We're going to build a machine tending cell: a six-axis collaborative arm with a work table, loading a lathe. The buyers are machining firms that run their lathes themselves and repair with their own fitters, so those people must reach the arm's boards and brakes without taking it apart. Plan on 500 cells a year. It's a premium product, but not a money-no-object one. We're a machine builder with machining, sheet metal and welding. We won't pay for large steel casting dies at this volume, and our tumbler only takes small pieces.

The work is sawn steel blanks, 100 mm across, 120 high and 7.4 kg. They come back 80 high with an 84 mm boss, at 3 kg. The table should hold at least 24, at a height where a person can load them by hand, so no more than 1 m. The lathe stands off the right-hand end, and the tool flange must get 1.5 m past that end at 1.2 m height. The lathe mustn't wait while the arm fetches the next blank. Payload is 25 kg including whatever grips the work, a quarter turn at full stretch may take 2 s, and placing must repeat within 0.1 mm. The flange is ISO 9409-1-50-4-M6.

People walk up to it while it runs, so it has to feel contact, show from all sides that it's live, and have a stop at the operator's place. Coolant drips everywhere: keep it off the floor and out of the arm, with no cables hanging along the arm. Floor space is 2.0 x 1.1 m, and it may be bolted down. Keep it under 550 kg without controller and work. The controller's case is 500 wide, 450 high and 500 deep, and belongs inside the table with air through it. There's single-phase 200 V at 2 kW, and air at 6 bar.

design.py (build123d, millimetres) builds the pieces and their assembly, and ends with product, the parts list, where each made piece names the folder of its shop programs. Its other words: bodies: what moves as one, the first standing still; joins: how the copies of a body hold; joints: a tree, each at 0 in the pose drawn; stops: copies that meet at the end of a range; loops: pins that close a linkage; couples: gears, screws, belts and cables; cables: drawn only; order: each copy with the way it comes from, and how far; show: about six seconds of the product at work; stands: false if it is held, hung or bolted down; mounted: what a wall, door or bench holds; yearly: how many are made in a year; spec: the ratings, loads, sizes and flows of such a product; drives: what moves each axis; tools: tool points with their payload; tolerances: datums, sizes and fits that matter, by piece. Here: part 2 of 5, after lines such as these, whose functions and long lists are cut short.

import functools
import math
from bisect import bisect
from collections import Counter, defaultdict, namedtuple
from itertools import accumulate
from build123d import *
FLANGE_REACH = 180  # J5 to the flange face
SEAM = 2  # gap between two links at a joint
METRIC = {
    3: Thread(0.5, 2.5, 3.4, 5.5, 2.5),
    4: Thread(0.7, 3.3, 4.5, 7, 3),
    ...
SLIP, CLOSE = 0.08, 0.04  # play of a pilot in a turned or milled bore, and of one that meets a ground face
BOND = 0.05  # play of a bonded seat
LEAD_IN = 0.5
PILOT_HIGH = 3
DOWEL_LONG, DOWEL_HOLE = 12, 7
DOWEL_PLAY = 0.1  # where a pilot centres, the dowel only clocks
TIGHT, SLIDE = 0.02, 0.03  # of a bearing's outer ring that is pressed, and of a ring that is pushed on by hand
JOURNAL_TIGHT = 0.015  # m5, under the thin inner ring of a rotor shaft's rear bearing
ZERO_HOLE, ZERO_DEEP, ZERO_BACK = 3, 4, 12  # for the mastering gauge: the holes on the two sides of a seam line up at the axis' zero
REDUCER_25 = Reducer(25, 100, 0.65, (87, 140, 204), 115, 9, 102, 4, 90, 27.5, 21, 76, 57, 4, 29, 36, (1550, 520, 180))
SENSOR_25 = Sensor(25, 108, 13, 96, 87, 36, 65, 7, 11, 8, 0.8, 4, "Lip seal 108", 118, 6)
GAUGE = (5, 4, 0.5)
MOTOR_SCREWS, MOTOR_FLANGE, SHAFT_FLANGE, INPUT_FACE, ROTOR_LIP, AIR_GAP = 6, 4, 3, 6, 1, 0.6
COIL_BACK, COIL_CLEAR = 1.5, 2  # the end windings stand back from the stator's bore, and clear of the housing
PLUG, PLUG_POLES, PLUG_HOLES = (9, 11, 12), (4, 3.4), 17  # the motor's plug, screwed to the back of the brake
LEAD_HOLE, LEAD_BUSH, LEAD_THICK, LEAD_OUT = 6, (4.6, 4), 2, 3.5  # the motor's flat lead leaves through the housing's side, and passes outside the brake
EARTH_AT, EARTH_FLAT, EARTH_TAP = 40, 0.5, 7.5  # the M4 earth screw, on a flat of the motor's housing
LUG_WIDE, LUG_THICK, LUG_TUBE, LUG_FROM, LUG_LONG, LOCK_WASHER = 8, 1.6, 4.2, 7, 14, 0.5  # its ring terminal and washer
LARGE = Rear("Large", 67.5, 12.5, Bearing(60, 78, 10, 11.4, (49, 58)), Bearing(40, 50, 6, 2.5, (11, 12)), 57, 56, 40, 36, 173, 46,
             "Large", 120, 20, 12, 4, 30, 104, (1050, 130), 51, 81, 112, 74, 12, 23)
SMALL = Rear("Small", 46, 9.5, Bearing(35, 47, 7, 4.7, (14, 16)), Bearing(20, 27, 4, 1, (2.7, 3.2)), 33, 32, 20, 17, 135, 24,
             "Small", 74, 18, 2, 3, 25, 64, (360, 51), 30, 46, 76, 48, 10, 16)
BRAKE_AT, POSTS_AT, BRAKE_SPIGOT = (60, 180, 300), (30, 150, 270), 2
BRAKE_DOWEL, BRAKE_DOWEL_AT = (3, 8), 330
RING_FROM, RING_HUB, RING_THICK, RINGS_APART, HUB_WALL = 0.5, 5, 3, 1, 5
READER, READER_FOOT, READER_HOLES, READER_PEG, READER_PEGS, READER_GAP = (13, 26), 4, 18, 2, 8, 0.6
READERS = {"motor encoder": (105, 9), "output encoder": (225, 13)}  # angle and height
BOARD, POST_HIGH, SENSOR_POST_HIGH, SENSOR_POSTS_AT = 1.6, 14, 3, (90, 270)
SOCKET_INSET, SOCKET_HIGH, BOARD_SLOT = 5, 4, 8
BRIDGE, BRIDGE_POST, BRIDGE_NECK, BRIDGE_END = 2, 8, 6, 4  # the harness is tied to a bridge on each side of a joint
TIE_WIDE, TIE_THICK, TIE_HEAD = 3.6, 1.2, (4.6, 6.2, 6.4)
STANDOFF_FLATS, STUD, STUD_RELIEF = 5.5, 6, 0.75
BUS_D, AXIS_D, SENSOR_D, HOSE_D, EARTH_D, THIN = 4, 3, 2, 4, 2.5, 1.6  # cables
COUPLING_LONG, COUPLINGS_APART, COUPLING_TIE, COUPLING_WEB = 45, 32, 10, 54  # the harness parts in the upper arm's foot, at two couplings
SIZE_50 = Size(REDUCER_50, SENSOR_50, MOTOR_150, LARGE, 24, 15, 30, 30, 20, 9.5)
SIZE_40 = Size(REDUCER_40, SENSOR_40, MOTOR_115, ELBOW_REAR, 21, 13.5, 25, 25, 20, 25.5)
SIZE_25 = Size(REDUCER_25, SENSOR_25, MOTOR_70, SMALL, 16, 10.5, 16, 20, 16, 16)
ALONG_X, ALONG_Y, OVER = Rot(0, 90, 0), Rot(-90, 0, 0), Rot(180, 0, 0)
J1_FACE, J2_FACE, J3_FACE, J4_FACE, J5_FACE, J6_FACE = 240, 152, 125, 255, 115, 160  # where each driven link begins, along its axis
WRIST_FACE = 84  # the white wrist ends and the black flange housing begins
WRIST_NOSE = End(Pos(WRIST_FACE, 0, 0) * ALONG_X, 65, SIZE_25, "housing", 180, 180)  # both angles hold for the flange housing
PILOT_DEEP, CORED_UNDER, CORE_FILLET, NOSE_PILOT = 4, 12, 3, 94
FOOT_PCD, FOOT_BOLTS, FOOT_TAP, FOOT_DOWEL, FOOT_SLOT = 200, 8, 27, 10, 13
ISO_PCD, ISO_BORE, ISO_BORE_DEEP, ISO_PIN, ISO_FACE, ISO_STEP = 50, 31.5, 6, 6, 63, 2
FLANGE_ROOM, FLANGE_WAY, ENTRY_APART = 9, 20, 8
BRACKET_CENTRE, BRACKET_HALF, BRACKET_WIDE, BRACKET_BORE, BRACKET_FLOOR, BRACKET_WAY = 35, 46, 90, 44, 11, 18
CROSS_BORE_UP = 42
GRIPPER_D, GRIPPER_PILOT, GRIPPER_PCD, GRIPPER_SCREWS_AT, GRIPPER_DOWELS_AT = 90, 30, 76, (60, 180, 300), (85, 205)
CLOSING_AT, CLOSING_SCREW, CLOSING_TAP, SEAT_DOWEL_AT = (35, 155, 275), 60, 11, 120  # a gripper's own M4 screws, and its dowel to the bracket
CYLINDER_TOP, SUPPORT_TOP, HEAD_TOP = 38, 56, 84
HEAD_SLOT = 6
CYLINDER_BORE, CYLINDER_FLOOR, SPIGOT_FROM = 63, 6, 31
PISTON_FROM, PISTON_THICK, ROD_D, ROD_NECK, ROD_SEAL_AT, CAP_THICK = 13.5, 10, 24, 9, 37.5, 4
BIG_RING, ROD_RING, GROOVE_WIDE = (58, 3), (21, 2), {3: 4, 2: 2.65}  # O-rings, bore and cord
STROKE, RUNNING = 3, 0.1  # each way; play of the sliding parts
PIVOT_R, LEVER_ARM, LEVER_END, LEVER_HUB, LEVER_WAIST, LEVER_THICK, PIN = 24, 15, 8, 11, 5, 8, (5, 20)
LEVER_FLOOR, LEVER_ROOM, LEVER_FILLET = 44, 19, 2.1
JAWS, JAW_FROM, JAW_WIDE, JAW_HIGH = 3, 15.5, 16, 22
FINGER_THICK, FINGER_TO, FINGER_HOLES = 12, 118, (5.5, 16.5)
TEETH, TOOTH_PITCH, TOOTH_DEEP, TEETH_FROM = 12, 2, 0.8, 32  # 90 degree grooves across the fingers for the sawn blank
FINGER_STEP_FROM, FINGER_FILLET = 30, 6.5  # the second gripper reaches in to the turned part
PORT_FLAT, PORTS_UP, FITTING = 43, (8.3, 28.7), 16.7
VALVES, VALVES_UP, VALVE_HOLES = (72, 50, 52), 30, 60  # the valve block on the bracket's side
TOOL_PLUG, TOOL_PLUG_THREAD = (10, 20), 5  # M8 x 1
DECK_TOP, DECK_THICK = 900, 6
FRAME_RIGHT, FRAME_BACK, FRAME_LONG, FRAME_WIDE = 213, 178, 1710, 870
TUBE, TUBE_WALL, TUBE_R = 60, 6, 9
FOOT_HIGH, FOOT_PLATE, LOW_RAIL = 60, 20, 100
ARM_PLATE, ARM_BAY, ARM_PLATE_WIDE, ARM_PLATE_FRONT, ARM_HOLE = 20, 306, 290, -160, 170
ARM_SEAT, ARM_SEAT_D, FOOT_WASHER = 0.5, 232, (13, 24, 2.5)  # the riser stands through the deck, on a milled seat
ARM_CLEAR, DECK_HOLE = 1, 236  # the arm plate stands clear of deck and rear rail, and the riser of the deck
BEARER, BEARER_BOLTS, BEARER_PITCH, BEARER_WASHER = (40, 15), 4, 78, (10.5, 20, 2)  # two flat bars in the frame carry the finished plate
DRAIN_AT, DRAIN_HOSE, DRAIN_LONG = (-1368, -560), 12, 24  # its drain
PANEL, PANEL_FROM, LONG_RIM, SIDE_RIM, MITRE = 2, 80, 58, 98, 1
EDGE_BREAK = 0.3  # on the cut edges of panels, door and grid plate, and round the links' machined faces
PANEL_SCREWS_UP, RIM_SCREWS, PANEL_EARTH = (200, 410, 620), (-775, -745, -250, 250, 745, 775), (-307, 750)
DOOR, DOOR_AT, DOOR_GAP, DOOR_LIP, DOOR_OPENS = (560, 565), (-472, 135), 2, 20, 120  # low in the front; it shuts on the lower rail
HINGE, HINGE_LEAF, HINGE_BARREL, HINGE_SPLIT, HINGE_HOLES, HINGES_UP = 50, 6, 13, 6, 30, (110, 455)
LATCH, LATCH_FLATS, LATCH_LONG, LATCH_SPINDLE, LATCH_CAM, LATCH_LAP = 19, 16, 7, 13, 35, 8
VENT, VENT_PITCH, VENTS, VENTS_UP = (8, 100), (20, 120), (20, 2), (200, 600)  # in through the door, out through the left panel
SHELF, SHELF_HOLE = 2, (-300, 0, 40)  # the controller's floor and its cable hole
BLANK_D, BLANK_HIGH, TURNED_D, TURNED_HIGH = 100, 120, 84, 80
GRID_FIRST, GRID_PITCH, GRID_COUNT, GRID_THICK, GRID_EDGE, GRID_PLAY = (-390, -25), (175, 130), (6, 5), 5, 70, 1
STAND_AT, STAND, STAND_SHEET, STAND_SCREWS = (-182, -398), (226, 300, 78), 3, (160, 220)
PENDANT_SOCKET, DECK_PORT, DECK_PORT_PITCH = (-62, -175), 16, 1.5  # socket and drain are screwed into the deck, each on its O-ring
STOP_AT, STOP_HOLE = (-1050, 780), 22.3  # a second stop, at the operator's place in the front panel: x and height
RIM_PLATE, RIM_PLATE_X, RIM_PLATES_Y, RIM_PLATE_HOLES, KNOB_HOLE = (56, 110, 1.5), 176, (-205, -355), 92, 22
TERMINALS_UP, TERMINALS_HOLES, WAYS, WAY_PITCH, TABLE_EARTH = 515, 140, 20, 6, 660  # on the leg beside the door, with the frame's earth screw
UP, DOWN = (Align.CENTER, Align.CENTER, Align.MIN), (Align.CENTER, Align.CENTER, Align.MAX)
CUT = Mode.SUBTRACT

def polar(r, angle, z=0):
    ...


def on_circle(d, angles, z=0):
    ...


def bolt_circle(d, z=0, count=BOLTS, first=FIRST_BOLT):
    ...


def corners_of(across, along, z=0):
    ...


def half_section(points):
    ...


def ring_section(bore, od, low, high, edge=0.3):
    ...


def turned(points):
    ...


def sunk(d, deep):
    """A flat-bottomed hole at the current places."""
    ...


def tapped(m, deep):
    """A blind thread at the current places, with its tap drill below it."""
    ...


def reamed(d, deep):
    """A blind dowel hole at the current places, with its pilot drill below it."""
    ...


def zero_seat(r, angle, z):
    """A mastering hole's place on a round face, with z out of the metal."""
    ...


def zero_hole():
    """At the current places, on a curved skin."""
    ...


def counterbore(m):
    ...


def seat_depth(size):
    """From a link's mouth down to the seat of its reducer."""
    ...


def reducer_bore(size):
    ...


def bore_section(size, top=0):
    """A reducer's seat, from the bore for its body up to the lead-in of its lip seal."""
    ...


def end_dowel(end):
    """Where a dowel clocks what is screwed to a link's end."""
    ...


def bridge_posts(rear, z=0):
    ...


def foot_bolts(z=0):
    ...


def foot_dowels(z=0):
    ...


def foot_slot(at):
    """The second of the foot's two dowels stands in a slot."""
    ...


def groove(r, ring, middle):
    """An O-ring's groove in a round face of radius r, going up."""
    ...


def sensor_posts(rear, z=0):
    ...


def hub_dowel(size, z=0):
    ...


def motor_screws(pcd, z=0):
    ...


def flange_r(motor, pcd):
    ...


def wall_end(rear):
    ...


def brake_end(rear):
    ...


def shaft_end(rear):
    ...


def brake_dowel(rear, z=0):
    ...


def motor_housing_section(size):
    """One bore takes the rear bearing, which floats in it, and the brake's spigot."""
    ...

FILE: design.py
def earth_seat(size):
    """On the flat of a motor's housing: z outward, x toward the rear."""
    return Rot(0, 0, EARTH_AT) * Pos(size.motor.case / 2 - EARTH_FLAT, 0, size.rear.wall_from + size.rear.wall / 2) * ALONG_X * Rot(0, 0, 180)


def lead_seat(size):
    """Where the motor's lead leaves its housing, over the rear end windings: z outward."""
    return Pos(size.motor.case / 2, 0, size.rear.wall_from - LEAD_HOLE / 2 - 0.5) * ALONG_X


def lead_hole_deep(motor):
    return (motor.case - motor.od) / 2 + motor.rim


def make_lead_bush():  # drawn free: 0.4 larger than its hole
    return turned(ring_section(LEAD_BUSH[0], LEAD_HOLE + 0.4, -LEAD_BUSH[1], 0, 0.3))


def earth_flat_long(rear):
    return rear.wall / 2 + 5


def motor_housing(size):
    motor, rear = size.motor, size.rear
    with BuildPart() as housing:
        revolve(half_section(motor_housing_section(size)), Axis.Z)
        with Locations(*motor_screws(motor.pcd, MOTOR_FLANGE)):
            sunk(METRIC[motor.m].clear, MOTOR_FLANGE)
        with Locations(*on_circle(rear.brake_pcd, BRAKE_AT, wall_end(rear))):
            sunk(rear.brake_m, rear.wall)
        with Locations(brake_dowel(rear, wall_end(rear))):
            reamed(BRAKE_DOWEL[0], BRAKE_DOWEL[1] / 2)
        with Locations(lead_seat(size)):
            sunk(LEAD_HOLE, lead_hole_deep(motor))
        with Locations(earth_seat(size) * Pos(rear.wall / 2, 0, 0)):
            Box(earth_flat_long(rear), 30, 1, align=(Align.MAX, Align.CENTER, Align.MIN), mode=CUT)
        with Locations(earth_seat(size)):
            tapped(4, EARTH_TAP)
    return housing.part


def make_motor_housing_150():
    return motor_housing(SIZE_50)


def make_motor_housing_115():
    return motor_housing(SIZE_40)


def make_motor_housing_70():
    return motor_housing(SIZE_25)


def rotor_shaft_section(size, stock=0):
    """With stock, as it is turned before its journal and the tube bearing's seat are ground."""
    motor, rear, journal = size.motor, size.rear, (size.rear.bearing.bore + JOURNAL_TIGHT) / 2 + stock
    flange, seat, back = flange_r(motor, motor.shaft_pcd) - CLOSE / 2, (motor.bore - BOND) / 2, INPUT_FACE + SHAFT_FLANGE
    rotor_from, rotor_to, shoulder = motor.start - ROTOR_LIP, motor.start + motor.stack + ROTOR_LIP, rear.bearing.bore / 2 + 1.5
    ring_from, ring, end, bell_end = brake_end(rear) + RING_FROM, (rear.end - CLOSE) / 2, shaft_end(rear), rotor_to - 7
    pocket, floor = (rear.tube_bearing.od - TIGHT) / 2 - stock, end - rear.tube_bearing.wide
    return [(motor.bell / 2, INPUT_FACE, 0.3), (flange, INPUT_FACE, LEAD_IN), (flange, back, 0.3), (motor.bore / 2 + 1, back), (motor.bore / 2 + 1, rotor_from),
            (seat, rotor_from), (seat, rotor_to, LEAD_IN), (shoulder, rotor_to), (shoulder, rear.wall_from), (journal, rear.wall_from),
            (journal, ring_from, LEAD_IN + stock), (ring, ring_from), (ring, end, 0.3), (pocket, end, 0.3 + stock), (pocket, floor),
            (rear.shaft_bore / 2, floor), (rear.shaft_bore / 2, bell_end, LEAD_IN), (motor.bell / 2, bell_end)]


def rotor_shaft(size):
    motor, rear = size.motor, size.rear
    with BuildPart() as shaft:
        revolve(half_section(rotor_shaft_section(size)), Axis.Z)
        with Locations(*motor_screws(motor.shaft_pcd, INPUT_FACE + SHAFT_FLANGE)):
            sunk(METRIC[motor.m].clear, SHAFT_FLANGE)
        with Locations((0, 0, wall_end(rear) + 1)):  # two flats drive the brake's hub
            with GridLocations(0, rear.flats + 10, 1, 2):
                Box(rear.bearing.bore, 10, 2 * rear.brake_long, align=UP, mode=CUT)
    return shaft.part


def make_rotor_shaft_150():
    return rotor_shaft(SIZE_50)


def make_rotor_shaft_115():
    return rotor_shaft(SIZE_40)


def make_rotor_shaft_70():
    return rotor_shaft(SIZE_25)


def cable_tube_section(rear):
    return ring_section(rear.tube_bore, rear.tube - SLIDE, 0, rear.tube_long, 0.4)


def make_large_cable_tube():
    return turned(cable_tube_section(LARGE))


def make_small_cable_tube():
    return turned(cable_tube_section(SMALL))


def notch_for_plug(rear):
    """The gap in a board's rim through which the motor is plugged in."""
    with BuildSketch() as notch:
        with Locations((rear.plug - PLUG[0] / 2 - 0.5, 0)):
            RectangleRounded(40, PLUG[1] + 2, 2, align=(Align.MIN, Align.CENTER))
    return notch.sketch


def joint_board(rear):
    """Its slot lets it come off the harness, which stays in the arm."""
    notch = notch_for_plug(rear)
    with BuildPart() as board:
        with BuildSketch():
            Circle(rear.board / 2)
            Circle(rear.tube / 2 + HUB_WALL + 1, mode=CUT)
            add(notch, mode=CUT)
            Rectangle(rear.board, BOARD_SLOT, align=(Align.MIN, Align.CENTER), mode=CUT)
            with Locations(*on_circle(rear.brake_pcd, POSTS_AT)):
                Circle(1.6, mode=CUT)
        extrude(amount=BOARD)
    return board.part


def make_large_joint_board():
    return joint_board(LARGE)


def make_small_joint_board():
    return joint_board(SMALL)


def sensor_board(rear):
    with BuildPart() as board:
        with BuildSketch():
            Circle(rear.sensor_board / 2)
            Circle(rear.tube / 2, mode=CUT)
            with Locations(*sensor_posts(rear)):
                Circle(1.6, mode=CUT)
        extrude(amount=BOARD)
    return board.part


def make_large_torque_board():
    return sensor_board(LARGE)


def make_small_torque_board():
    return sensor_board(SMALL)


def tie_at(rear):
    """How far from the axis the tie lies on a drive's bridge."""
    return bridge_posts(rear)[0][1] + (rear.bar + BRIDGE_NECK) / 2


def tongue(rear):
    """Along y from its root; its wide end keeps the tie on."""
    with BuildSketch() as outline:
        Rectangle(rear.bundle, BRIDGE_NECK, align=(Align.CENTER, Align.MIN))
        with Locations((0, BRIDGE_NECK + BRIDGE_END / 2)):
            RectangleRounded(rear.bundle + 6, BRIDGE_END, 1.5)
    return outline.sketch


def harness_bridge(rear):
    """A bar on two posts, with a tongue."""
    (x, y, _), outline = bridge_posts(rear)[0], tongue(rear)
    with BuildPart() as bridge:
        with BuildSketch():
            with Locations((0, y)):
                SlotCenterToCenter(2 * x, rear.bar)
            with Locations((0, y + rear.bar / 2)):
                add(outline)
            with Locations(*bridge_posts(rear)):
                Circle(METRIC[3].clear / 2, mode=CUT)
        extrude(amount=BRIDGE)
    return bridge.part


def coupling_ties():
    """The ties of the power and the signal coupling on their bridge, each with its head outward."""
    y = bridge_posts(LARGE)[0][1] - COUPLING_WEB - BRIDGE_NECK / 2
    return [Pos(side * COUPLINGS_APART / 2, y) * Rot(0, 0, turn) for side, turn in ((1, 0), (-1, 180))]


def make_coupling_bridge():
    """A large harness bridge with a web behind it, and a tongue for each coupling."""
    y, outline, bridge = bridge_posts(LARGE)[0][1], tongue(LARGE), harness_bridge(LARGE)
    with BuildPart() as fork:
        add(bridge)
        with BuildSketch():
            with Locations((0, y - COUPLING_WEB)):
                RectangleRounded(COUPLINGS_APART + LARGE.bundle + 6, COUPLING_WEB, 1.5, align=(Align.CENTER, Align.MIN))
                with GridLocations(COUPLINGS_APART, 0, 2, 1):
                    add(outline, rotation=180)
        extrude(amount=BRIDGE)
    return fork.part


def make_large_harness_bridge():
    return harness_bridge(LARGE)


def make_small_harness_bridge():
    return harness_bridge(SMALL)


HOUSING_LONG = J6_FACE - SEAM - WRIST_FACE
FLANGE_THICK = FLANGE_REACH - J6_FACE


def flange_housing_section():
    bore, pilot = reducer_bore(SIZE_25) / 2, (NOSE_PILOT - SLIP) / 2
    return [(bore, -PILOT_HIGH, 0.3), (pilot, -PILOT_HIGH, LEAD_IN), (pilot, 0), (WRIST_NOSE.r, 0, LEAD_IN), (WRIST_NOSE.r, HOUSING_LONG, 2),
            *bore_section(SIZE_25, HOUSING_LONG)[::-1]]


def housing_dowel():
    return Rot(0, 0, WRIST_NOSE.clock) * Pos(REDUCER_25.pcd / 2, 0, HOUSING_LONG - seat_depth(SIZE_25))


def housing_zero():
    return zero_seat(WRIST_NOSE.r, WRIST_NOSE.zero, HOUSING_LONG - ZERO_BACK)


def make_flange_housing():
    with BuildPart() as housing:
        revolve(half_section(flange_housing_section()), Axis.Z)
        with Locations(*bolt_circle(REDUCER_25.pcd)):
            Hole(METRIC[4].clear / 2)
        with Locations(end_dowel(WRIST_NOSE) * OVER):
            sunk(SENSOR_25.dowel + DOWEL_PLAY, DOWEL_HOLE)
        with Locations(housing_dowel()):
            sunk(SENSOR_25.dowel, DOWEL_HOLE)
        with Locations(housing_zero()):
            zero_hole()
    return housing.part


def tool_flange_section():
    r, pilot, top = SENSOR_25.od / 2, SENSOR_25.pilot / 2, FLANGE_THICK
    return [(FLANGE_WAY / 2, FLANGE_ROOM, 1), (pilot - 6, FLANGE_ROOM), (pilot - 6, PILOT_DEEP), (pilot, PILOT_DEEP), (pilot, 0, LEAD_IN), (r, 0, 0.3), (r, top - ISO_STEP, 1), (ISO_FACE / 2, top - ISO_STEP),
            (ISO_FACE / 2, top, LEAD_IN), (ISO_BORE / 2, top, LEAD_IN), (ISO_BORE / 2, top - ISO_BORE_DEEP), (FLANGE_WAY / 2, top - ISO_BORE_DEEP, LEAD_IN)]


def iso_screws(z=0):
    return bolt_circle(ISO_PCD, z, 4, 45)


def flange_zero():
    return zero_seat(SENSOR_25.od / 2, WRIST_NOSE.zero, FLANGE_THICK / 2)


def make_tool_flange():  # ISO 9409-1-50-4-M6
    with BuildPart() as flange:
        revolve(half_section(tool_flange_section()), Axis.Z)
        with Locations(*bolt_circle(SENSOR_25.pcd, FLANGE_THICK - ISO_STEP)):
            CounterBoreHole(METRIC[4].clear / 2, counterbore(4)[0] / 2, FLANGE_ROOM)
        with Locations(Pos(SENSOR_25.pcd / 2, 0, 0) * OVER):
            sunk(SENSOR_25.dowel + DOWEL_PLAY, DOWEL_HOLE)
        with Locations(*iso_screws()):
            Hole(3)
        with Locations((ISO_PCD / 2, 0, FLANGE_THICK)):
            reamed(ISO_PIN, DOWEL_HOLE)
        with Locations(flange_zero()):
            zero_hole()
    return flange.part


# ---------------------------------------------------------------- bought parts of the joints
def input_r(size):
    return flange_r(size.motor, size.motor.shaft_pcd) + 1


def reducer_housing(size):
    gear, motor = size.reducer, size.motor
    back, bore, cavity, pilot, boss = -gear.depth, gear.shaft / 2 + 0.45, gear.out_d / 2 + 0.45, motor.od / 2, input_r(size) + 0.5
    tail, long = gear.tail or (0, 0)
    stepped = [(tail / 2, back, 0.8), (tail / 2, back + long)] if gear.tail else []
    with BuildPart() as case:
        revolve(half_section([(bore, back), (boss, back), (boss, back - PILOT_HIGH), (pilot, back - PILOT_HIGH, LEAD_IN), (pilot, back), *stepped,
                              ((gear.body - CLOSE) / 2, back + long, 0.8), ((gear.body - CLOSE) / 2, 0), (gear.od / 2, 0, LEAD_IN), (gear.od / 2, gear.thick, LEAD_IN),
                              (gear.body / 2, gear.thick), (gear.body / 2, gear.face - 1, 0.8), (cavity, gear.face - 1), (cavity, 2), (bore, 2)]), Axis.Z)
        with Locations(*bolt_circle(gear.pcd)):
            Hole(METRIC[gear.m].clear / 2)
        with Locations(*(Pos(p) * OVER for p in motor_screws(motor.pcd, back))):
            sunk(motor.m, 8)
        with BuildSketch():  # a radial slot, so that the dowel only clocks
            with Locations((gear.pcd / 2, 0)):
                SlotOverall(size.sensor.dowel + 1, size.sensor.dowel + CLOSE)
        extrude(amount=DOWEL_HOLE, mode=CUT)
    return case.part


def reducer_output(size):
    gear, rear, recess = size.reducer, size.rear, size.reducer.face - PILOT_HIGH - 0.3
    with BuildPart() as disc:
        revolve(half_section([(rear.tube / 2, 2.3, LEAD_IN), (gear.out_d / 2, 2.3, LEAD_IN), (gear.out_d / 2, gear.face, LEAD_IN), (size.sensor.spigot / 2, gear.face, LEAD_IN),
                              (size.sensor.spigot / 2, recess), (rear.tube_bore / 2, recess), (rear.tube_bore / 2, size.tube_in), (rear.tube / 2, size.tube_in)]), Axis.Z)
        with Locations(*bolt_circle(gear.out_pcd, gear.face)):
            sunk(gear.out_m, size.tap)
        with Locations(hub_dowel(size, gear.face)):
            sunk(size.sensor.dowel + DOWEL_PLAY, DOWEL_HOLE)
    return disc.part


def reducer_input(size):
    gear, motor, r = size.reducer, size.motor, input_r(size)
    face, rim_r = -gear.depth - INPUT_FACE, flange_r(motor, motor.shaft_pcd)
    with BuildPart() as shaft:
        revolve(half_section([(gear.bore / 2, face), (rim_r, face), (rim_r, face - 2, 0.3), (r, face - 2), (r, -gear.depth - 0.4), (gear.shaft / 2, -gear.depth - 0.4),
                              (gear.shaft / 2, 1.8, LEAD_IN), (gear.bore / 2, 1.8)]), Axis.Z)
        with Locations(*(Pos(p) * OVER for p in motor_screws(motor.shaft_pcd, face))):
            sunk(motor.m, INPUT_FACE - 0.4)
    return shaft.part


def stator(size):
    motor, low, high = size.motor, size.motor.start, size.motor.start + size.motor.stack
    bore, od, coil = motor.gap / 2 + AIR_GAP, motor.od / 2, motor.od / 2 - motor.rim
    inner = bore + COIL_BACK
    with BuildPart() as stack:
        revolve(half_section([(bore, low), (inner, low), (inner, low - motor.overhang, 1), (coil, low - motor.overhang, 1), (coil, low), (od, low),
                              (od, high), (coil, high), (coil, high + motor.overhang, 1), (inner, high + motor.overhang, 1), (inner, high), (bore, high)]), Axis.Z)
    return stack.part


def rotor(motor):
    return turned(ring_section(motor.bore, motor.gap, motor.start - ROTOR_LIP, motor.start + motor.stack + ROTOR_LIP, 0.4))


def make_motor_plug():
    with BuildPart() as plug:
        Box(*PLUG, align=UP)
        chamfer(plug.edges().filter_by(Axis.Z).group_by(Axis.X)[-1], 1)  # its key
        Box(PLUG[0], PLUG_HOLES + 6, READER_FOOT, align=UP)
        with GridLocations(0, PLUG_HOLES, 1, 2):
            Hole(METRIC[3].clear / 2)
        with Locations((0, 0, PLUG[2])):
            with GridLocations(*PLUG_POLES, 2, 3):
                sunk(2, 4)
    return plug.part


def make_coupling_socket():
    """Its cable's end lies at z = 0; it is as thick as the harness, and passes the large tubes."""
    r = LARGE.bundle / 2
    with BuildPart() as socket:
        revolve(half_section([(0, 0), (r, 0, LEAD_IN), (r, COUPLING_LONG, LEAD_IN), (9, COUPLING_LONG, LEAD_IN), (9, COUPLING_LONG - 15), (0, COUPLING_LONG - 15)]), Axis.Z)
        with Locations((9, 0, COUPLING_LONG)):  # its keyway
            Box(2, 3, 15, align=DOWN, mode=CUT)
    return socket.part


def make_coupling_plug():
    """It latches when it is pushed home, and lets go when its sleeve is pulled."""
    r, nose, end = LARGE.bundle / 2, COUPLING_LONG - 14.5, 2 * COUPLING_LONG
    with BuildPart() as plug:
        revolve(half_section([(0, nose), (9 - SLIP, nose, LEAD_IN), (9 - SLIP, COUPLING_LONG), (r, COUPLING_LONG, LEAD_IN), (r, end - 20, LEAD_IN), (r - 1, end - 20),
                              (r - 1, end - 10), (r, end - 10, LEAD_IN), (r, end, LEAD_IN), (0, end)]), Axis.Z)
        with Locations((9, 0, COUPLING_LONG)):  # its key
            Box(2 - 2 * RUNNING, 3 - 2 * RUNNING, 10, align=DOWN)
    return plug.part


def bearing_ring(bearing, outer):
    pitch, ball = (bearing.bore + bearing.od) / 2, (bearing.od - bearing.bore) / 4
    bore, od = (pitch + 0.3 * ball, bearing.od) if outer else (bearing.bore, pitch - 0.3 * ball)
    with BuildPart() as ring:
        revolve(half_section(ring_section(bore, od, 0, bearing.wide, 0.2)), Axis.Z)
        with Locations((0, 0, bearing.wide / 2)):  # the row of balls, drawn as one with the outer ring, and its deep groove in the inner
            Torus(pitch / 2, ball / 2 - RUNNING) if outer else Torus(pitch / 2, ball / 2, mode=CUT)
    return ring.part


def hub_d(rear):
    return rear.bearing.bore + 7


def reader_at(rear, name):
    return Rot(0, 0, READERS[name][0]) * Pos(rear.ring / 2 + READER_GAP + READER[0] / 2, 0, 0)


def reader_screws(rear, name):
    return [reader_at(rear, name) * Pos(0, side * READER_HOLES / 2, 0) for side in (-1, 1)]


def plug_screws(rear, z=0):
    return [(rear.plug, side * PLUG_HOLES / 2, z) for side in (-1, 1)]


def brake_threads(rear):
    return [*on_circle(rear.brake_pcd, POSTS_AT), *plug_screws(rear), *(tuple(at.position) for name in READERS for at in reader_screws(rear, name))]


def brake_body(rear):
    """A whole ring; its bolts and threads lie in the outer pole, clear of coil and friction disc."""
    bore, spigot, r = hub_d(rear) / 2 + 0.4, (rear.bearing.od - CLOSE) / 2, rear.brake_d / 2
    with BuildPart() as body:
        revolve(half_section([(bore, -BRAKE_SPIGOT, 0.3), (spigot, -BRAKE_SPIGOT, 0.3), (spigot, 0), (r, 0, LEAD_IN), (r, rear.brake_long, LEAD_IN), (bore, rear.brake_long, LEAD_IN)]), Axis.Z)
        with Locations(*on_circle(rear.brake_pcd, BRAKE_AT)):
            Hole(METRIC[rear.brake_m].clear / 2)
        with Locations(Pos(brake_dowel(rear)) * OVER):
            sunk(BRAKE_DOWEL[0] + DOWEL_PLAY, BRAKE_DOWEL[1] / 2 + 1)
        with Locations(*((x, y, rear.brake_long) for x, y, _ in brake_threads(rear))):
            sunk(3, 11)
        with Locations(*(Pos(0, 0, rear.brake_long) * reader_at(rear, name) for name in READERS)):
            with GridLocations(READER_PEGS, 0, 2, 1):
                sunk(READER_PEG + CLOSE, READER_PEG + 0.5)
    return body.part


def brake_hub(rear):
    """It slides on the shaft's two flats, and the motor's encoder ring keeps it there."""
    top = rear.brake_long + RING_FROM - RUNNING
    with BuildPart() as hub:
        with BuildSketch(Plane.XY.offset(1)):
            Circle((rear.bearing.bore + BOND) / 2)
            Rectangle(2 * rear.bearing.bore, rear.flats + BOND, mode=Mode.INTERSECT)
        bore = extrude(amount=rear.brake_long, mode=Mode.PRIVATE)
        revolve(half_section([(0, 1), (hub_d(rear) / 2, 1, LEAD_IN), (hub_d(rear) / 2, top, LEAD_IN), (0, top)]), Axis.Z)
        add(bore, mode=CUT)
    return hub.part


MOTOR_RING_SCREW, OUTPUT_RING_SCREW = RING_HUB / 2, RINGS_APART + RING_THICK + RING_HUB / 2


def set_screw_at(shaft, z):
    return Pos(shaft / 2 + HUB_WALL, 0, z) * ALONG_X


def encoder_ring(section, bore, screw_up):
    with BuildPart() as ring:
        revolve(half_section(section), Axis.Z)
        with Locations(set_screw_at(bore, screw_up)):
            sunk(3, HUB_WALL + 1)
    return ring.part


def motor_ring(rear):
    """Its hub stands on the shaft's shoulder, and holds the scale away from the brake's coil."""
    bore, hub, r, top = rear.end / 2, rear.end / 2 + HUB_WALL, rear.ring / 2, RING_HUB + RING_THICK
    return encoder_ring([(bore, 0, 0.2), (hub, 0, 0.3), (hub, RING_HUB), (r, RING_HUB, 0.3), (r, top, 0.3), (bore, top, 0.3)], rear.end, MOTOR_RING_SCREW)


def output_ring(rear):
    """Its nose stands on the inner ring of the tube's bearing, and keeps the two scales apart."""
    bore, hub, r, back = rear.tube / 2, rear.tube / 2 + HUB_WALL, rear.ring / 2, RINGS_APART + RING_THICK
    nose = bore + (rear.tube_bearing.od - rear.tube) / 5
    return encoder_ring([(bore, 0, 0.3), (nose, 0), (nose, RINGS_APART), (r, RINGS_APART, 0.3), (r, back, 0.3), (hub, back), (hub, back + RING_HUB, 0.3),
                         (bore, back + RING_HUB, 0.3)], rear.tube, OUTPUT_RING_SCREW)


def encoder_reader(name):
    with BuildPart() as reader:
        Box(*READER, READER_FOOT, align=UP)
        Box(READER[0], READER_HOLES - 7, READERS[name][1], align=UP)
        with GridLocations(READER_PEGS, 0, 2, 1):
            Cylinder(READER_PEG / 2, READER_PEG, align=DOWN)
        chamfer(reader.edges().group_by(Axis.Z)[0], 0.3)
        with GridLocations(0, READER_HOLES, 1, 2):
            Hole(METRIC[3].clear / 2)
    return reader.part


def lip_seal(sensor):
    """Drawn free: its case is 0.15 larger than its seat, its lip 0.6 smaller than the sensor's rim."""
    r, od, wide = sensor.od / 2, (sensor.seal_od + 0.15) / 2, sensor.seal_wide
    return turned([(od - 1.8, 0), (od, 0, 0.3), (od, wide, 0.3), (r + 1, wide), (r + 1, wide - 1.5), (r - 0.3, 0.4 * wide), (r + 1.2, 0.15 * wide),
                   (r + 2.2, 0.15 * wide), (r + 2.2, wide - 1.8), (od - 1.8, wide - 1.8)])


def make_strain_gauge():
    with BuildPart() as gauge:
        Box(*GAUGE, align=UP)
    return gauge.part


def make_spacer():
    return turned(ring_section(3.2, 6, 0, SENSOR_POST_HIGH, 0.2))


def standoff(high):
    r = 0.59 * STANDOFF_FLATS
    with BuildPart() as post:
        revolve(half_section([(0, -STUD), (1.5, -STUD, 0.3), (1.5, -STUD_RELIEF), (1.175, -STUD_RELIEF), (1.175, 0), (r, 0, 0.44), (r, high, 0.44),
                              (1.5, high), (1.5, high - STUD), (0, high - STUD)]), Axis.Z)
        with BuildSketch(Plane.XY.offset(-STUD)):
            RegularPolygon(STANDOFF_FLATS / 2, 6, major_radius=False, rotation=30)
        extrude(amount=STUD + high, mode=Mode.INTERSECT)
    return post.part

def cable_tie(rear):
    """Drawn closed round a bridge's tongue and the bundle that lies on it, with its tail cut off."""
    r = rear.bundle / 2
    with BuildPart() as tie:
        with BuildSketch(Plane.XZ):
            for grow, mode in ((TIE_THICK, Mode.ADD), (0, CUT)):
                with Locations((0, BRIDGE + r)):
                    Circle(r + grow, mode=mode)
                    Rectangle(2 * (r + grow), BRIDGE + r + grow, align=(Align.CENTER, Align.MAX), mode=mode)
        extrude(amount=TIE_WIDE / 2, both=True)
        with Locations((r, 0, BRIDGE + r)):
            Box(*TIE_HEAD, align=(Align.MIN, Align.CENTER, Align.MAX))
    return tie.part


def make_ring_terminal():
    """A copper tube, pressed flat and pierced at one end."""
    with BuildPart() as terminal:
        with BuildSketch():
            Circle(LUG_WIDE / 2)
            with Locations((LUG_WIDE / 4, 0)):
                Rectangle(LUG_WIDE / 2 + 0.2, LUG_WIDE)
            Circle(2.15, mode=CUT)
        extrude(amount=LUG_THICK)
        for x, wide, high, r in ((LUG_WIDE / 2, LUG_WIDE, LUG_THICK, 0.2 * LUG_THICK), (LUG_FROM, LUG_TUBE, LUG_TUBE, LUG_TUBE / 2 - 0.02)):
            with BuildSketch(Plane.YZ.offset(x)):
                RectangleRounded(wide, high, r, align=(Align.CENTER, Align.MIN))
        loft()
        with Locations(Pos(LUG_LONG, 0, LUG_TUBE / 2) * ALONG_X):
            Cylinder(LUG_TUBE / 2, LUG_LONG - LUG_FROM, align=DOWN)
            sunk(2.6, LUG_LONG - LUG_FROM)
        with Locations((LUG_FROM + 1.3, 0, LUG_TUBE)):  # to see that the wire is home
            sunk(1.6, LUG_TUBE / 2)
    return terminal.part


def make_lock_washer():
    return washer(4.3, 8, LOCK_WASHER)


def make_entry_seal():
    """Drawn free: 0.4 larger than the flange's way, and 0.4 higher than the bracket's pilot leaves room for."""
    r, seat, top = FLANGE_WAY / 2 + 0.2, FLANGE_THICK - ISO_BORE_DEEP, FLANGE_THICK - PILOT_DEEP + 0.4
    with BuildPart() as plug:
        revolve(half_section([(0, FLANGE_ROOM), (r, FLANGE_ROOM, 0.8), (r, seat), (r + 3, seat), (r + 3, top), (0, top)]), Axis.Z)
        for side, d in ((1, BUS_D), (-1, HOSE_D)):
            with Locations((0, side * ENTRY_APART / 2)):
                Hole(d / 2)
    return plug.part


# ================================================================ double gripper
BRACKET_DIAGONAL = BRACKET_HALF * math.sqrt(2)
PIVOT_UP = SUPPORT_TOP - PIN[0] / 2
JAW_TO = BLANK_D / 2
JAWS_AT = [k * 360 / JAWS for k in range(JAWS)]


def gripper_seats():
    """The bracket's two faces: z out of the face, x toward the ridge between them."""
    return [Rot(0, 0, turn) * Pos(0, 0, BRACKET_CENTRE) * Rot(0, -45, 0) * Pos(0, 0, BRACKET_HALF) for turn in (0, 180)]


def valve_seat():
    return Pos(0, BRACKET_WIDE / 2, VALVES_UP) * ALONG_Y


def seat_dowel(z=0):
    return polar(GRIPPER_PCD / 2, SEAT_DOWEL_AT, z)


def closing_screws(z=0):
    return on_circle(GRIPPER_PCD, CLOSING_AT, z)


def bracket_outline():
    foot = BRACKET_DIAGONAL - BRACKET_CENTRE
    return [(foot, 0), (BRACKET_DIAGONAL, BRACKET_CENTRE), (0, BRACKET_CENTRE + BRACKET_DIAGONAL), (-BRACKET_DIAGONAL, BRACKET_CENTRE), (-foot, 0)]


def make_gripper_bracket():
    with BuildPart() as bracket:
        with BuildSketch(Plane.XZ):
            Polygon(*bracket_outline(), align=None)
            with Locations((0, CROSS_BORE_UP)):
                Circle(BRACKET_BORE / 2, mode=CUT)
        extrude(amount=BRACKET_WIDE / 2, both=True)
        revolve(half_section([(0, -PILOT_DEEP), ((ISO_BORE - SLIP) / 2, -PILOT_DEEP, LEAD_IN), ((ISO_BORE - SLIP) / 2, 0), (0, 0)]), Axis.Z)  # ISO 9409-1-50-4-M6
        with Locations((0, 0, CROSS_BORE_UP)):  # for hose and cable
            sunk(BRACKET_WAY, CROSS_BORE_UP + PILOT_DEEP)
        with Locations(*iso_screws(BRACKET_FLOOR)):
            sunk(METRIC[6].clear, BRACKET_FLOOR)
            Cylinder(counterbore(6)[0] / 2, 2 * BRACKET_DIAGONAL, align=UP, mode=CUT)
        with Locations(Pos(ISO_PCD / 2, 0, 0) * OVER):
            reamed(ISO_PIN, DOWEL_HOLE)
        for seat in gripper_seats():
            with Locations(seat):
                sunk(GRIPPER_PILOT, PILOT_DEEP)
                with Locations(*on_circle(GRIPPER_PCD, GRIPPER_SCREWS_AT)):
                    tapped(6, 14.5)
                with Locations(seat_dowel()):
                    sunk(4 + DOWEL_PLAY, DOWEL_HOLE)
        with Locations(valve_seat()):
            with GridLocations(VALVE_HOLES, 0, 2, 1):
                tapped(4, 10)
    return bracket.part


def cylinder_section():
    r, pilot = GRIPPER_D / 2, (GRIPPER_PILOT - SLIP) / 2
    return [(0, -PILOT_HIGH), (pilot, -PILOT_HIGH, LEAD_IN), (pilot, 0), (r, 0, LEAD_IN), (r, CYLINDER_TOP, LEAD_IN), (CYLINDER_BORE / 2, CYLINDER_TOP, 1),
            (CYLINDER_BORE / 2, CYLINDER_FLOOR), (0, CYLINDER_FLOOR)]


def port_seats():
    return [Pos(0, PORT_FLAT, z) * ALONG_Y for z in PORTS_UP]


def make_gripper_cylinder():
    with BuildPart() as cylinder:
        revolve(half_section(cylinder_section()), Axis.Z)
        split(bisect_by=Plane.XZ.offset(-PORT_FLAT))
        with Locations(*on_circle(GRIPPER_PCD, GRIPPER_SCREWS_AT)):
            Hole(METRIC[6].clear / 2)
        with Locations(*(Pos(p) * OVER for p in closing_screws())):
            CounterBoreHole(METRIC[4].clear / 2, counterbore(4)[0] / 2, counterbore(4)[1])
        with Locations(Pos(seat_dowel()) * OVER):
            reamed(4, DOWEL_LONG / 2)
        with Locations(*port_seats()):  # M5 air ports
            tapped(5, 6)
            sunk(2.5, PORT_FLAT - CYLINDER_BORE / 2 + 1)
    return cylinder.part


NECK_FROM, NECK_TO = PIVOT_UP - (LEVER_END + RUNNING) / 2, PIVOT_UP + (LEVER_END + RUNNING) / 2
PISTON_SEAL_AT, SPIGOT_SEAL_AT = PISTON_FROM + PISTON_THICK / 2, (SPIGOT_FROM + CYLINDER_TOP) / 2


def piston_section():
    """The bosses above and below the piston end its stroke; the levers' ends lie in the rod's neck."""
    r, rod, top, low, stop = (CYLINDER_BORE - RUNNING) / 2, (ROD_D - RUNNING) / 2, PISTON_FROM + PISTON_THICK, CYLINDER_FLOOR + STROKE, SPIGOT_FROM - STROKE
    return [(0, low), (10, low, LEAD_IN), (10, PISTON_FROM), (r, PISTON_FROM, LEAD_IN), *groove(r, BIG_RING, PISTON_SEAL_AT), (r, top, LEAD_IN), (16, top),
            (16, stop, LEAD_IN), (rod, stop), *groove(rod, ROD_RING, ROD_SEAL_AT), (rod, NECK_FROM, LEAD_IN), (ROD_NECK / 2, NECK_FROM), (ROD_NECK / 2, NECK_TO), (0, NECK_TO)]


def make_gripper_piston():
    with BuildPart() as piston:
        revolve(half_section(piston_section()), Axis.Z)
        with Locations((0, 0, NECK_TO)):
            tapped(5, 10)
    return piston.part


def rod_cap_section():
    bore, r = METRIC[5].clear / 2, (ROD_D - RUNNING) / 2
    return [(bore, 0), (r, 0), (r, CAP_THICK, 0.3), (bore, CAP_THICK)]


def make_rod_cap():
    return turned(rod_cap_section())


def support_section():
    r, spigot = GRIPPER_D / 2, (CYLINDER_BORE - RUNNING) / 2
    return [(ROD_D / 2, SPIGOT_FROM, 1), (spigot, SPIGOT_FROM, LEAD_IN), *groove(spigot, BIG_RING, SPIGOT_SEAL_AT), (spigot, CYLINDER_TOP), (r, CYLINDER_TOP, LEAD_IN),
            (r, SUPPORT_TOP, LEAD_IN), (ROD_D / 2 + 2, SUPPORT_TOP), (ROD_D / 2 + 2, LEVER_FLOOR), (ROD_D / 2, LEVER_FLOOR)]


LEVER_SLOT_TO, CRADLE_LONG = PIVOT_R + LEVER_HUB, PIN[1] + PIN[0] - 1


def make_lever_support():
    with BuildPart() as support:
        revolve(half_section(support_section()), Axis.Z)
        with BuildSketch(Plane.XY.offset(LEVER_FLOOR)):
            with PolarLocations(LEVER_SLOT_TO / 2, JAWS):
                SlotOverall(LEVER_SLOT_TO, LEVER_THICK + 2 * RUNNING)
        extrude(amount=SUPPORT_TOP, mode=CUT)
        with BuildSketch(Plane.XY.offset(SUPPORT_TOP - PIN[0])):  # the pins' cradles
            with PolarLocations(PIVOT_R, JAWS):
                SlotOverall(CRADLE_LONG, PIN[0] + BOND, rotation=90)
        extrude(amount=PIN[0], mode=CUT)
        with Locations(*on_circle(GRIPPER_PCD, GRIPPER_SCREWS_AT)):
            Hole(METRIC[6].clear / 2)
        with Locations(*closing_screws()):
            Hole(METRIC[4].clear / 2)
        with Locations(*on_circle(GRIPPER_PCD, GRIPPER_DOWELS_AT, SUPPORT_TOP)):
            reamed(4, DOWEL_HOLE)
    return support.part


def head_section():
    return [(0, SUPPORT_TOP + JAW_HIGH + RUNNING), (JAW_FROM + 2, SUPPORT_TOP + JAW_HIGH + RUNNING), (JAW_FROM + 2, SUPPORT_TOP), (GRIPPER_D / 2, SUPPORT_TOP, LEAD_IN),
            (GRIPPER_D / 2, HEAD_TOP, 1), (0, HEAD_TOP)]


def make_gripper_head():
    with BuildPart() as head:
        revolve(half_section(head_section()), Axis.Z)
        with Locations((0, 0, SUPPORT_TOP)):  # the jaws' guides
            with PolarLocations(GRIPPER_D / 2, JAWS):
                Box(GRIPPER_D, JAW_WIDE + RUNNING, JAW_HIGH + RUNNING, align=UP, mode=CUT)
        with Locations(*on_circle(GRIPPER_PCD, GRIPPER_SCREWS_AT, HEAD_TOP)):
            CounterBoreHole(METRIC[6].clear / 2, counterbore(6)[0] / 2, counterbore(6)[1])
        with Locations(*(Pos(p) * OVER for p in closing_screws(SUPPORT_TOP))):
            tapped(4, CLOSING_TAP)
        with Locations(Pos(polar(GRIPPER_PCD / 2, GRIPPER_DOWELS_AT[0], SUPPORT_TOP)) * OVER):
            reamed(4, DOWEL_HOLE)
        with BuildSketch(Plane.XY.offset(SUPPORT_TOP)):  # the second dowel stands in a slot
            with PolarLocations(GRIPPER_PCD / 2, 1, GRIPPER_DOWELS_AT[1]):
                SlotOverall(HEAD_SLOT, 4 + CLOSE)
        extrude(amount=DOWEL_HOLE, mode=CUT)
    return head.part


def lever_outline():
    """One arm points at the piston rod along -x, the other at the jaw along y."""
    with BuildSketch() as outline:
        Circle(LEVER_HUB / 2)
        for end in ((-LEVER_ARM, 0), (0, LEVER_ARM)):
            SlotCenterPoint((end[0] / 2, end[1] / 2), end, LEVER_WAIST)
            with Locations(end):
                Circle(LEVER_END / 2)
        fillet(outline.vertices().filter_by(lambda v: min(abs(abs(v.X) - LEVER_WAIST / 2), abs(abs(v.Y) - LEVER_WAIST / 2)) < 1e-6), LEVER_FILLET)
    return outline.sketch


def make_elbow_lever():
    with BuildPart() as lever:
        extrude(lever_outline(), LEVER_THICK)
        Hole((PIN[0] + 0.03) / 2)
    return lever.part


JAW_STEP, JAW_SLOT_TO = 6, PIVOT_UP + LEVER_ARM + LEVER_END / 2 + 0.5 - SUPPORT_TOP


def make_jaw():
    with BuildPart() as jaw:
        with Locations(((JAW_FROM + JAW_TO) / 2, 0)):
            Box(JAW_TO - JAW_FROM, JAW_WIDE, JAW_HIGH, align=UP)
        with Locations((PIVOT_R, 0)):  # for the lever's end, and room for its hub
            Box(LEVER_END + RUNNING, JAW_WIDE, JAW_SLOT_TO, align=UP, mode=CUT)
            Box(LEVER_ROOM, JAW_WIDE, JAW_STEP, align=UP, mode=CUT)
        with Locations(*(Pos(JAW_TO, 0, z) * ALONG_X for z in FINGER_HOLES)):
            tapped(5, 10)
    return jaw.part


FINGER_LONG, FINGER_LEAD, FINGER_STEP = FINGER_TO - SUPPORT_TOP, (2, 6), (BLANK_D - TURNED_D) / 2


def finger_outline(step):
    """x from the jaw's end outward, y from the jaw's underside to the tip; the gripping face stands in by step."""
    knee = [(-step, FINGER_STEP_FROM + step), (0, FINGER_STEP_FROM)] if step else []
    with BuildSketch() as outline:
        Polygon((0, 0), (FINGER_THICK, 0), (FINGER_THICK, FINGER_LONG - 24), (FINGER_THICK / 2, FINGER_LONG), (FINGER_LEAD[0] - step, FINGER_LONG),
                (-step, FINGER_LONG - FINGER_LEAD[1]), *knee, align=None)
        if step:
            fillet(vertices().sort_by_distance(knee[1])[0], FINGER_FILLET)
    return outline.sketch


def grooves():
    return [TEETH_FROM + k * TOOTH_PITCH for k in range(TEETH)]


def finger(step, toothed=False):
    outline = Plane.XZ * finger_outline(step)
    with BuildPart() as piece:
        extrude(outline, JAW_WIDE / 2, both=True)
        with Locations(*(Pos(FINGER_THICK, 0, z) * ALONG_X for z in FINGER_HOLES)):
            CounterBoreHole(METRIC[5].clear / 2, counterbore(5)[0] / 2, 4)
        if toothed:
            with BuildSketch(Plane.XZ):
                with Locations(*((-step, z) for z in grooves())):
                    RegularPolygon(TOOTH_DEEP, 4)
            extrude(amount=JAW_WIDE / 2, both=True, mode=CUT)
    return piece.part


def make_finger():
    """Its hardened teeth bite into the blank's skin."""
    return finger(0, toothed=True)


def make_stepped_finger():
    return finger(FINGER_STEP)


VALVE_PORTS, VALVE_FOOT = ((-8, 31), (-22, 41)), 8  # on its top, for the near gripper
BUS_PORT, SUPPLY_PORT, FAR_PORTS = (0, 32), (0, 41), ((4, 51), (13, 46))  # on its back, as x and z of the bracket


def back_port(port):
    """On the valve block's back, with z out of it."""
    return Pos(port[0], VALVES_UP - port[1], 0) * OVER


def make_valve_block():
    wide, deep, high = VALVES
    with BuildPart() as block:
        Box(wide, high, VALVE_FOOT, align=UP)
        Box(VALVE_HOLES - 10, high, deep, align=UP)
        fillet(block.edges().group_by(Axis.Z)[-1], 3)
        with Locations((0, 0, deep)):  # the seam between its two valves
            Box(1, high, 2, mode=CUT)
        with GridLocations(VALVE_HOLES, 0, 2, 1):
            Hole(METRIC[4].clear / 2)
        with Locations(*(Pos(x, -high / 2, out) * Rot(90, 0, 0) for x, out in VALVE_PORTS)):
            Cylinder(4.5, 3, align=UP)
        with Locations(*(back_port(port) for port in (SUPPLY_PORT, *FAR_PORTS))):
            sunk(HOSE_D + 0.5, 3)
        with Locations(back_port(BUS_PORT)):
            sunk(8, TOOL_PLUG_THREAD + 2)
    return block.part


def make_tool_plug():  # it passes the bracket's way, so the hand comes off the harness
    d, long = TOOL_PLUG
    return turned([(0, -TOOL_PLUG_THREAD), (4, -TOOL_PLUG_THREAD, 0.5), (4, 0), (d / 2, 0, 0.3), (d / 2, 0.6 * long), (3.5, long), (0, long)])


def make_air_fitting():
    with BuildPart() as fitting:
        revolve(half_section([(1.25, -4), (2.5, -4, 0.5), (2.5, 0), (4.9, 0), (4.9, 14.5, 0.6), (3, 14.5), (3, 15.6), (4, 15.6), (4, FITTING, 0.3), (2.1, FITTING), (2.1, 1.7), (1.25, 1.7)]), Axis.Z)
        with BuildSketch():
            RegularPolygon(5, 6, major_radius=False)
            Circle(4, mode=CUT)
        extrude(amount=4)
    return fitting.part


def o_ring(bore, cord):
    with BuildPart() as ring:
        Torus((bore + cord) / 2, cord / 2)
    return ring.part


# ================================================================ table
FRAME_TOP = DECK_TOP - DECK_THICK
MIDDLE = (FRAME_RIGHT - FRAME_LONG / 2, FRAME_BACK - FRAME_WIDE / 2)
LEG_FROM = FOOT_HIGH + FOOT_PLATE
LEG_LONG, RAIL_LONG, CROSS_LONG = FRAME_TOP - LEG_FROM, FRAME_LONG - 2 * TUBE, FRAME_WIDE - 2 * TUBE
RAILS_APART = FRAME_WIDE - TUBE
KNOB_AT = (RIM_PLATE_X, RIM_PLATES_Y[1] + 18)
PANEL_HIGH = DECK_TOP + PANEL - PANEL_FROM
STOP_ON_PANEL = (MIDDLE[0] - STOP_AT[0], STOP_AT[1] - PANEL_FROM)


def box_tube(long):
    """Square tube along x, about its middle."""
    with BuildPart() as tube:
        with BuildSketch(Plane.YZ):
            RectangleRounded(TUBE, TUBE, TUBE_R)
            RectangleRounded(TUBE - 2 * TUBE_WALL, TUBE - 2 * TUBE_WALL, TUBE_R - TUBE_WALL, mode=CUT)
        extrude(amount=long / 2, both=True)
    return tube.part


def leg_holes():
    return [Pos(z - LEG_FROM - LEG_LONG / 2, 0, 0) * Rot(turn, 0, 0) * Pos(0, 0, TUBE / 2) for turn in (0, 90) for z in PANEL_SCREWS_UP]


def leg_inside(z):
    """On the face of a leg that looks into the cabinet, at a height: z outward, x upward."""
    return Pos(z - LEG_FROM - LEG_LONG / 2, 0, 0) * Rot(270, 0, 0) * Pos(0, 0, TUBE / 2)


def terminal_screws():
    return [leg_inside(TERMINALS_UP + side * TERMINALS_HOLES / 2) for side in (-1, 1)]


def leg_threads():
    return [*terminal_screws(), leg_inside(TABLE_EARTH)]


def make_leg():
    with BuildPart() as leg:
        add(box_tube(LEG_LONG))
        with Locations(*leg_holes()):
            sunk(6, TUBE_WALL)
        with Locations(*leg_threads()):
            sunk(4, TUBE_WALL)
    return leg.part


def make_long_rail():
    with BuildPart() as rail:
        add(box_tube(RAIL_LONG))
        with Locations(*((x, 0, TUBE / 2) for x in RIM_SCREWS)):
            sunk(6, TUBE_WALL)
    return rail.part


def cross_rail_hole():
    return (KNOB_AT[1] - MIDDLE[1], FRAME_RIGHT - TUBE / 2 - KNOB_AT[0])


def cross_rail_threads():
    return [Rot(turn, 0, 0) * Pos(0, 0, TUBE / 2) for turn in (-90, 90)]


def make_cross_rail():  # its hole vents it, and lets the override switch through
    with BuildPart() as rail:
        add(box_tube(CROSS_LONG))
        with Locations(cross_rail_hole()):
            Hole(KNOB_HOLE / 2)
        with Locations(*cross_rail_threads()):
            sunk(6, TUBE_WALL)
    return rail.part


def plate(outline, thick, holes):
    """A flat cut: its sketch, and holes as (places, diameter)."""
    with BuildPart() as flat:
        with BuildSketch():
            add(outline)
            for places, d in holes:
                with Locations(*(p[:2] for p in places)):
                    Circle(d / 2, mode=CUT)
        extrude(amount=thick)
    return flat.part


def open_edges(sheet, thick):
    """The cut edges of a sheet's two sides, less those of the holes that screws and buttons cover."""
    sides = [face for face in sheet.faces() if 2 * face.area > thick * sum(edge.length for edge in face.edges())]
    edges = Counter(edge for face in sides for edge in face.edges())
    return ShapeList(edge for edge, count in edges.items() if count == 1 and not (edge.is_closed and 2 * edge.radius < BLANK_D))


def rectangle(long, wide, r, at=(0, 0)):
    with BuildSketch() as outline:
        with Locations(at):
            RectangleRounded(long, wide, r)
    return outline.sketch


def make_foot_plate():
    return plate(rectangle(TUBE, TUBE, TUBE_R), FOOT_PLATE, [([(0, 0)], 16)])


ARM_PLATE_LONG = FRAME_BACK - TUBE - ARM_CLEAR - ARM_PLATE_FRONT
ARM_PLATE_MIDDLE, BEARER_X = ARM_PLATE_FRONT + ARM_PLATE_LONG / 2, (ARM_BAY - BEARER[0]) / 2


def bearer_holes(z=0):
    return [((k - (BEARER_BOLTS - 1) / 2) * BEARER_PITCH, 0, z) for k in range(BEARER_BOLTS)]


def make_plate_bearer():  # flat bar along x, about its middle
    with BuildPart() as bar:
        Box(ARM_PLATE_LONG, *BEARER)
        with Locations(*bearer_holes()):
            Hole(METRIC[10].clear / 2)
    return bar.part


def arm_plate_blank():
    return plate(rectangle(ARM_PLATE_WIDE, ARM_PLATE_LONG, 3, (0, ARM_PLATE_MIDDLE)), ARM_PLATE, [([(0, 0)], ARM_HOLE)])


def arm_plate_threads(z=0):
    return [(side * BEARER_X, ARM_PLATE_MIDDLE + along, z) for side in (-1, 1) for along, *_ in bearer_holes()]


def make_arm_plate():  # it is finished before it goes into the frame, and no weld touches it
    blank, slot = arm_plate_blank(), foot_slot(foot_dowels()[1])
    with BuildPart() as seat:
        add(blank)
        with Locations((0, 0, ARM_PLATE)):
            sunk(ARM_SEAT_D, ARM_SEAT)
        for spots, d in ((foot_bolts(), METRIC[12].clear), (foot_dowels()[:1], FOOT_DOWEL + SLIDE), (arm_plate_threads(), 10)):
            with Locations(*spots):
                Hole(d / 2)
        extrude(slot, ARM_PLATE, mode=CUT)
    return seat.part


def rim_screws(z=0, along=RIM_SCREWS):
    return [(MIDDLE[0] + x, MIDDLE[1] + side * RAILS_APART / 2, z) for side in (-1, 1) for x in along]


def shelf_screws(z=0):
    return rim_screws(z, RIM_SCREWS[1:-1])


def grid_places(z=0):
    return [(GRID_FIRST[0] - c * GRID_PITCH[0], GRID_FIRST[1] - r * GRID_PITCH[1], z) for r in range(GRID_COUNT[1]) for c in range(GRID_COUNT[0])]


GRID_SPAN = tuple(pitch * (count - 1) for pitch, count in zip(GRID_PITCH, GRID_COUNT))
GRID_MIDDLE = tuple(first - span / 2 for first, span in zip(GRID_FIRST, GRID_SPAN))


def around(at, places):
    return [(at[0] + x, at[1] + y, z) for x, y, z in places]


def grid_screws(z=0):
    return around(GRID_MIDDLE, corners_of(*(span + 2 * GRID_EDGE - 30 for span in GRID_SPAN), z))


def rim_plate_screws(z=0):
    return [(RIM_PLATE_X, y + side * RIM_PLATE_HOLES / 2, z) for y in RIM_PLATES_Y for side in (-1, 1)]


def deck_threads():
    return {5: [*grid_screws(), *around(STAND_AT, corners_of(*STAND_SCREWS))], 4: rim_plate_screws()}


def make_deck():
    return plate(rectangle(FRAME_LONG - 2 * PANEL - 2, FRAME_WIDE - 2 * PANEL - 2, 3, MIDDLE), DECK_THICK,
                 [([(0, 0)], DECK_HOLE), (rim_screws(), 8), ([PENDANT_SOCKET, DRAIN_AT], DECK_PORT), ([KNOB_AT], KNOB_HOLE + 10),
                  *((places, m) for m, places in deck_threads().items())])


def make_grid_plate():
    flat = plate(rectangle(*(span + 2 * GRID_EDGE for span in GRID_SPAN), 10, GRID_MIDDLE), GRID_THICK, [(grid_places(), BLANK_D + GRID_PLAY), (grid_screws(), 6)])
    with BuildPart() as grid:
        add(flat)
        chamfer(open_edges(grid.part, GRID_THICK).group_by(Axis.Z)[-1], EDGE_BREAK)
    return grid.part


def make_shelf():
    return plate(rectangle(RAIL_LONG - 10, FRAME_WIDE - 2, 3, MIDDLE), SHELF, [(shelf_screws(), 8), ([SHELF_HOLE, DRAIN_AT], SHELF_HOLE[2])])


def panel_holes(long):
    """A panel's screws, as (along, height): into the legs, and at the table's ends into the top rail."""
    rail = [(0, FRAME_TOP - TUBE / 2 - PANEL_FROM)] if long == FRAME_WIDE else []
    return [*((side * (long - TUBE) / 2, z - PANEL_FROM) for side in (-1, 1) for z in PANEL_SCREWS_UP), *rail]


def wall_cuts(long, holes=(), vents_up=None, window=None):
    """All that is cut out of an upright sheet, as (along, height)."""
    with BuildSketch() as cuts:
        for places, d in [*([(panel_holes(long), 8)] if long else []), *holes]:
            with Locations(*places):
                Circle(d / 2)
        if vents_up:
            with Locations((0, vents_up)):
                with GridLocations(*VENT_PITCH, *VENTS):
                    SlotOverall(*VENT[::-1], rotation=90)
        if window:
            add(window)
    return cuts.sketch


def hinge_screws(side, at=(0, 0)):
    """Those of both hinges in the door (side 1) or beside it (side -1), counted from the middle of the door's lower edge."""
    line = at[0] - (DOOR[0] + DOOR_GAP) / 2
    return [(line + side * HINGE_HOLES / 2, at[1] + up + way * HINGE_HOLES / 2) for up in HINGES_UP for way in (-1, 1)]


def front_cuts():
    foot = (DOOR_AT[0], DOOR_AT[1] - PANEL_FROM)
    opening = rectangle(*(size + 2 * DOOR_GAP for size in DOOR), DOOR_GAP, (foot[0], foot[1] + DOOR[1] / 2))
    return wall_cuts(FRAME_LONG, [(hinge_screws(-1, foot), METRIC[5].clear), ([STOP_ON_PANEL], STOP_HOLE)], window=opening)  # 22 mm operator


def left_cuts():
    return wall_cuts(FRAME_WIDE, vents_up=VENTS_UP[1])


def right_cuts():
    return wall_cuts(FRAME_WIDE, [([(PANEL_EARTH[0], PANEL_EARTH[1] - PANEL_FROM)], METRIC[4].clear)])


def mitre(long, rim_wide, other_rim):
    """Where the mitred end of a panel's rim starts and ends, as (in from the wall's outside, along)."""
    half = long / 2 + PANEL - MITRE
    return (3 * PANEL, half - 3 * PANEL), (rim_wide, half - other_rim)


def panel(long, rim_wide, other_rim, rim_holes, cuts):
    """A wall with its top folded in as the table's rim: x from its outside inward, y along it."""
    (start, half), (_, inner_half) = mitre(long, rim_wide, other_rim)
    with BuildPart() as sheet:
        with BuildSketch(Plane.XZ):
            Polygon((0, 0), (PANEL, 0), (PANEL, PANEL_HIGH - PANEL), (rim_wide, PANEL_HIGH - PANEL), (rim_wide, PANEL_HIGH), (0, PANEL_HIGH), align=None)
            fillet(vertices().filter_by(lambda v: v.X == PANEL and v.Y > 0), PANEL)
            fillet(vertices().filter_by(lambda v: abs(v.X) < 1e-6 and v.Y > 0), 2 * PANEL)
        extrude(amount=half, both=True)
        with BuildSketch():
            Polygon((0, -half), (start, -half), (rim_wide, -inner_half), (rim_wide, inner_half), (start, half), (0, half), align=None)
        extrude(amount=PANEL_HIGH, mode=Mode.INTERSECT)
        extrude(Plane.YZ * cuts, PANEL, dir=(1, 0, 0), mode=CUT)
        for x, y, d in rim_holes:
            with Locations((x, y, PANEL_HIGH)):
                sunk(d, PANEL)
        chamfer(open_edges(sheet.part, PANEL), EDGE_BREAK)
    return sheet.part


LONG_PANEL = (FRAME_LONG, LONG_RIM, SIDE_RIM, [(PANEL + TUBE / 2, y, 8) for y in RIM_SCREWS])
LEFT_PANEL = (FRAME_WIDE, SIDE_RIM, LONG_RIM, [])
RIGHT_PANEL = (FRAME_WIDE, SIDE_RIM, LONG_RIM, [(FRAME_RIGHT + PANEL - x, MIDDLE[1] - y, d) for x, y, d in [(*KNOB_AT, KNOB_HOLE + 10), *((x, y, 6) for x, y, _ in rim_plate_screws())]])


def make_long_panel():
    return panel(*LONG_PANEL, wall_cuts(FRAME_LONG))


def make_front_panel():
    return panel(*LONG_PANEL, front_cuts())


def make_left_panel():
    return panel(*LEFT_PANEL, left_cuts())


def make_right_panel():
    return panel(*RIGHT_PANEL, right_cuts())


def rim_plate(holes):
    return plate(rectangle(*RIM_PLATE[:2], 3), RIM_PLATE[2], [([(0, side * RIM_PLATE_HOLES / 2) for side in (-1, 1)], METRIC[4].clear), *holes])


def make_blanking_plate():
    return rim_plate([])


def make_switch_plate():
    return rim_plate([([(0, KNOB_AT[1] - RIM_PLATES_Y[1])], KNOB_HOLE - 1.7)])


def folded(outer, inner, thick, long):
    """Sheet folded along y, from the corners (x, z) of its two faces; each corner is (x, z, radius)."""
    with BuildPart() as sheet:
        with BuildSketch(Plane.XZ):
            Polygon(*(p[:2] for p in [*outer, *inner[::-1]]), align=None)
            for x, z, r in [p for p in [*outer, *inner] if len(p) > 2]:
                fillet(vertices().sort_by_distance((x, z))[0], r)
        extrude(amount=long / 2, both=True)
    return sheet.part


LATCH_AT = (DOOR[0] / 2 + DOOR_GAP + LATCH_LAP - LATCH_CAM, sum(HINGES_UP) / 2)
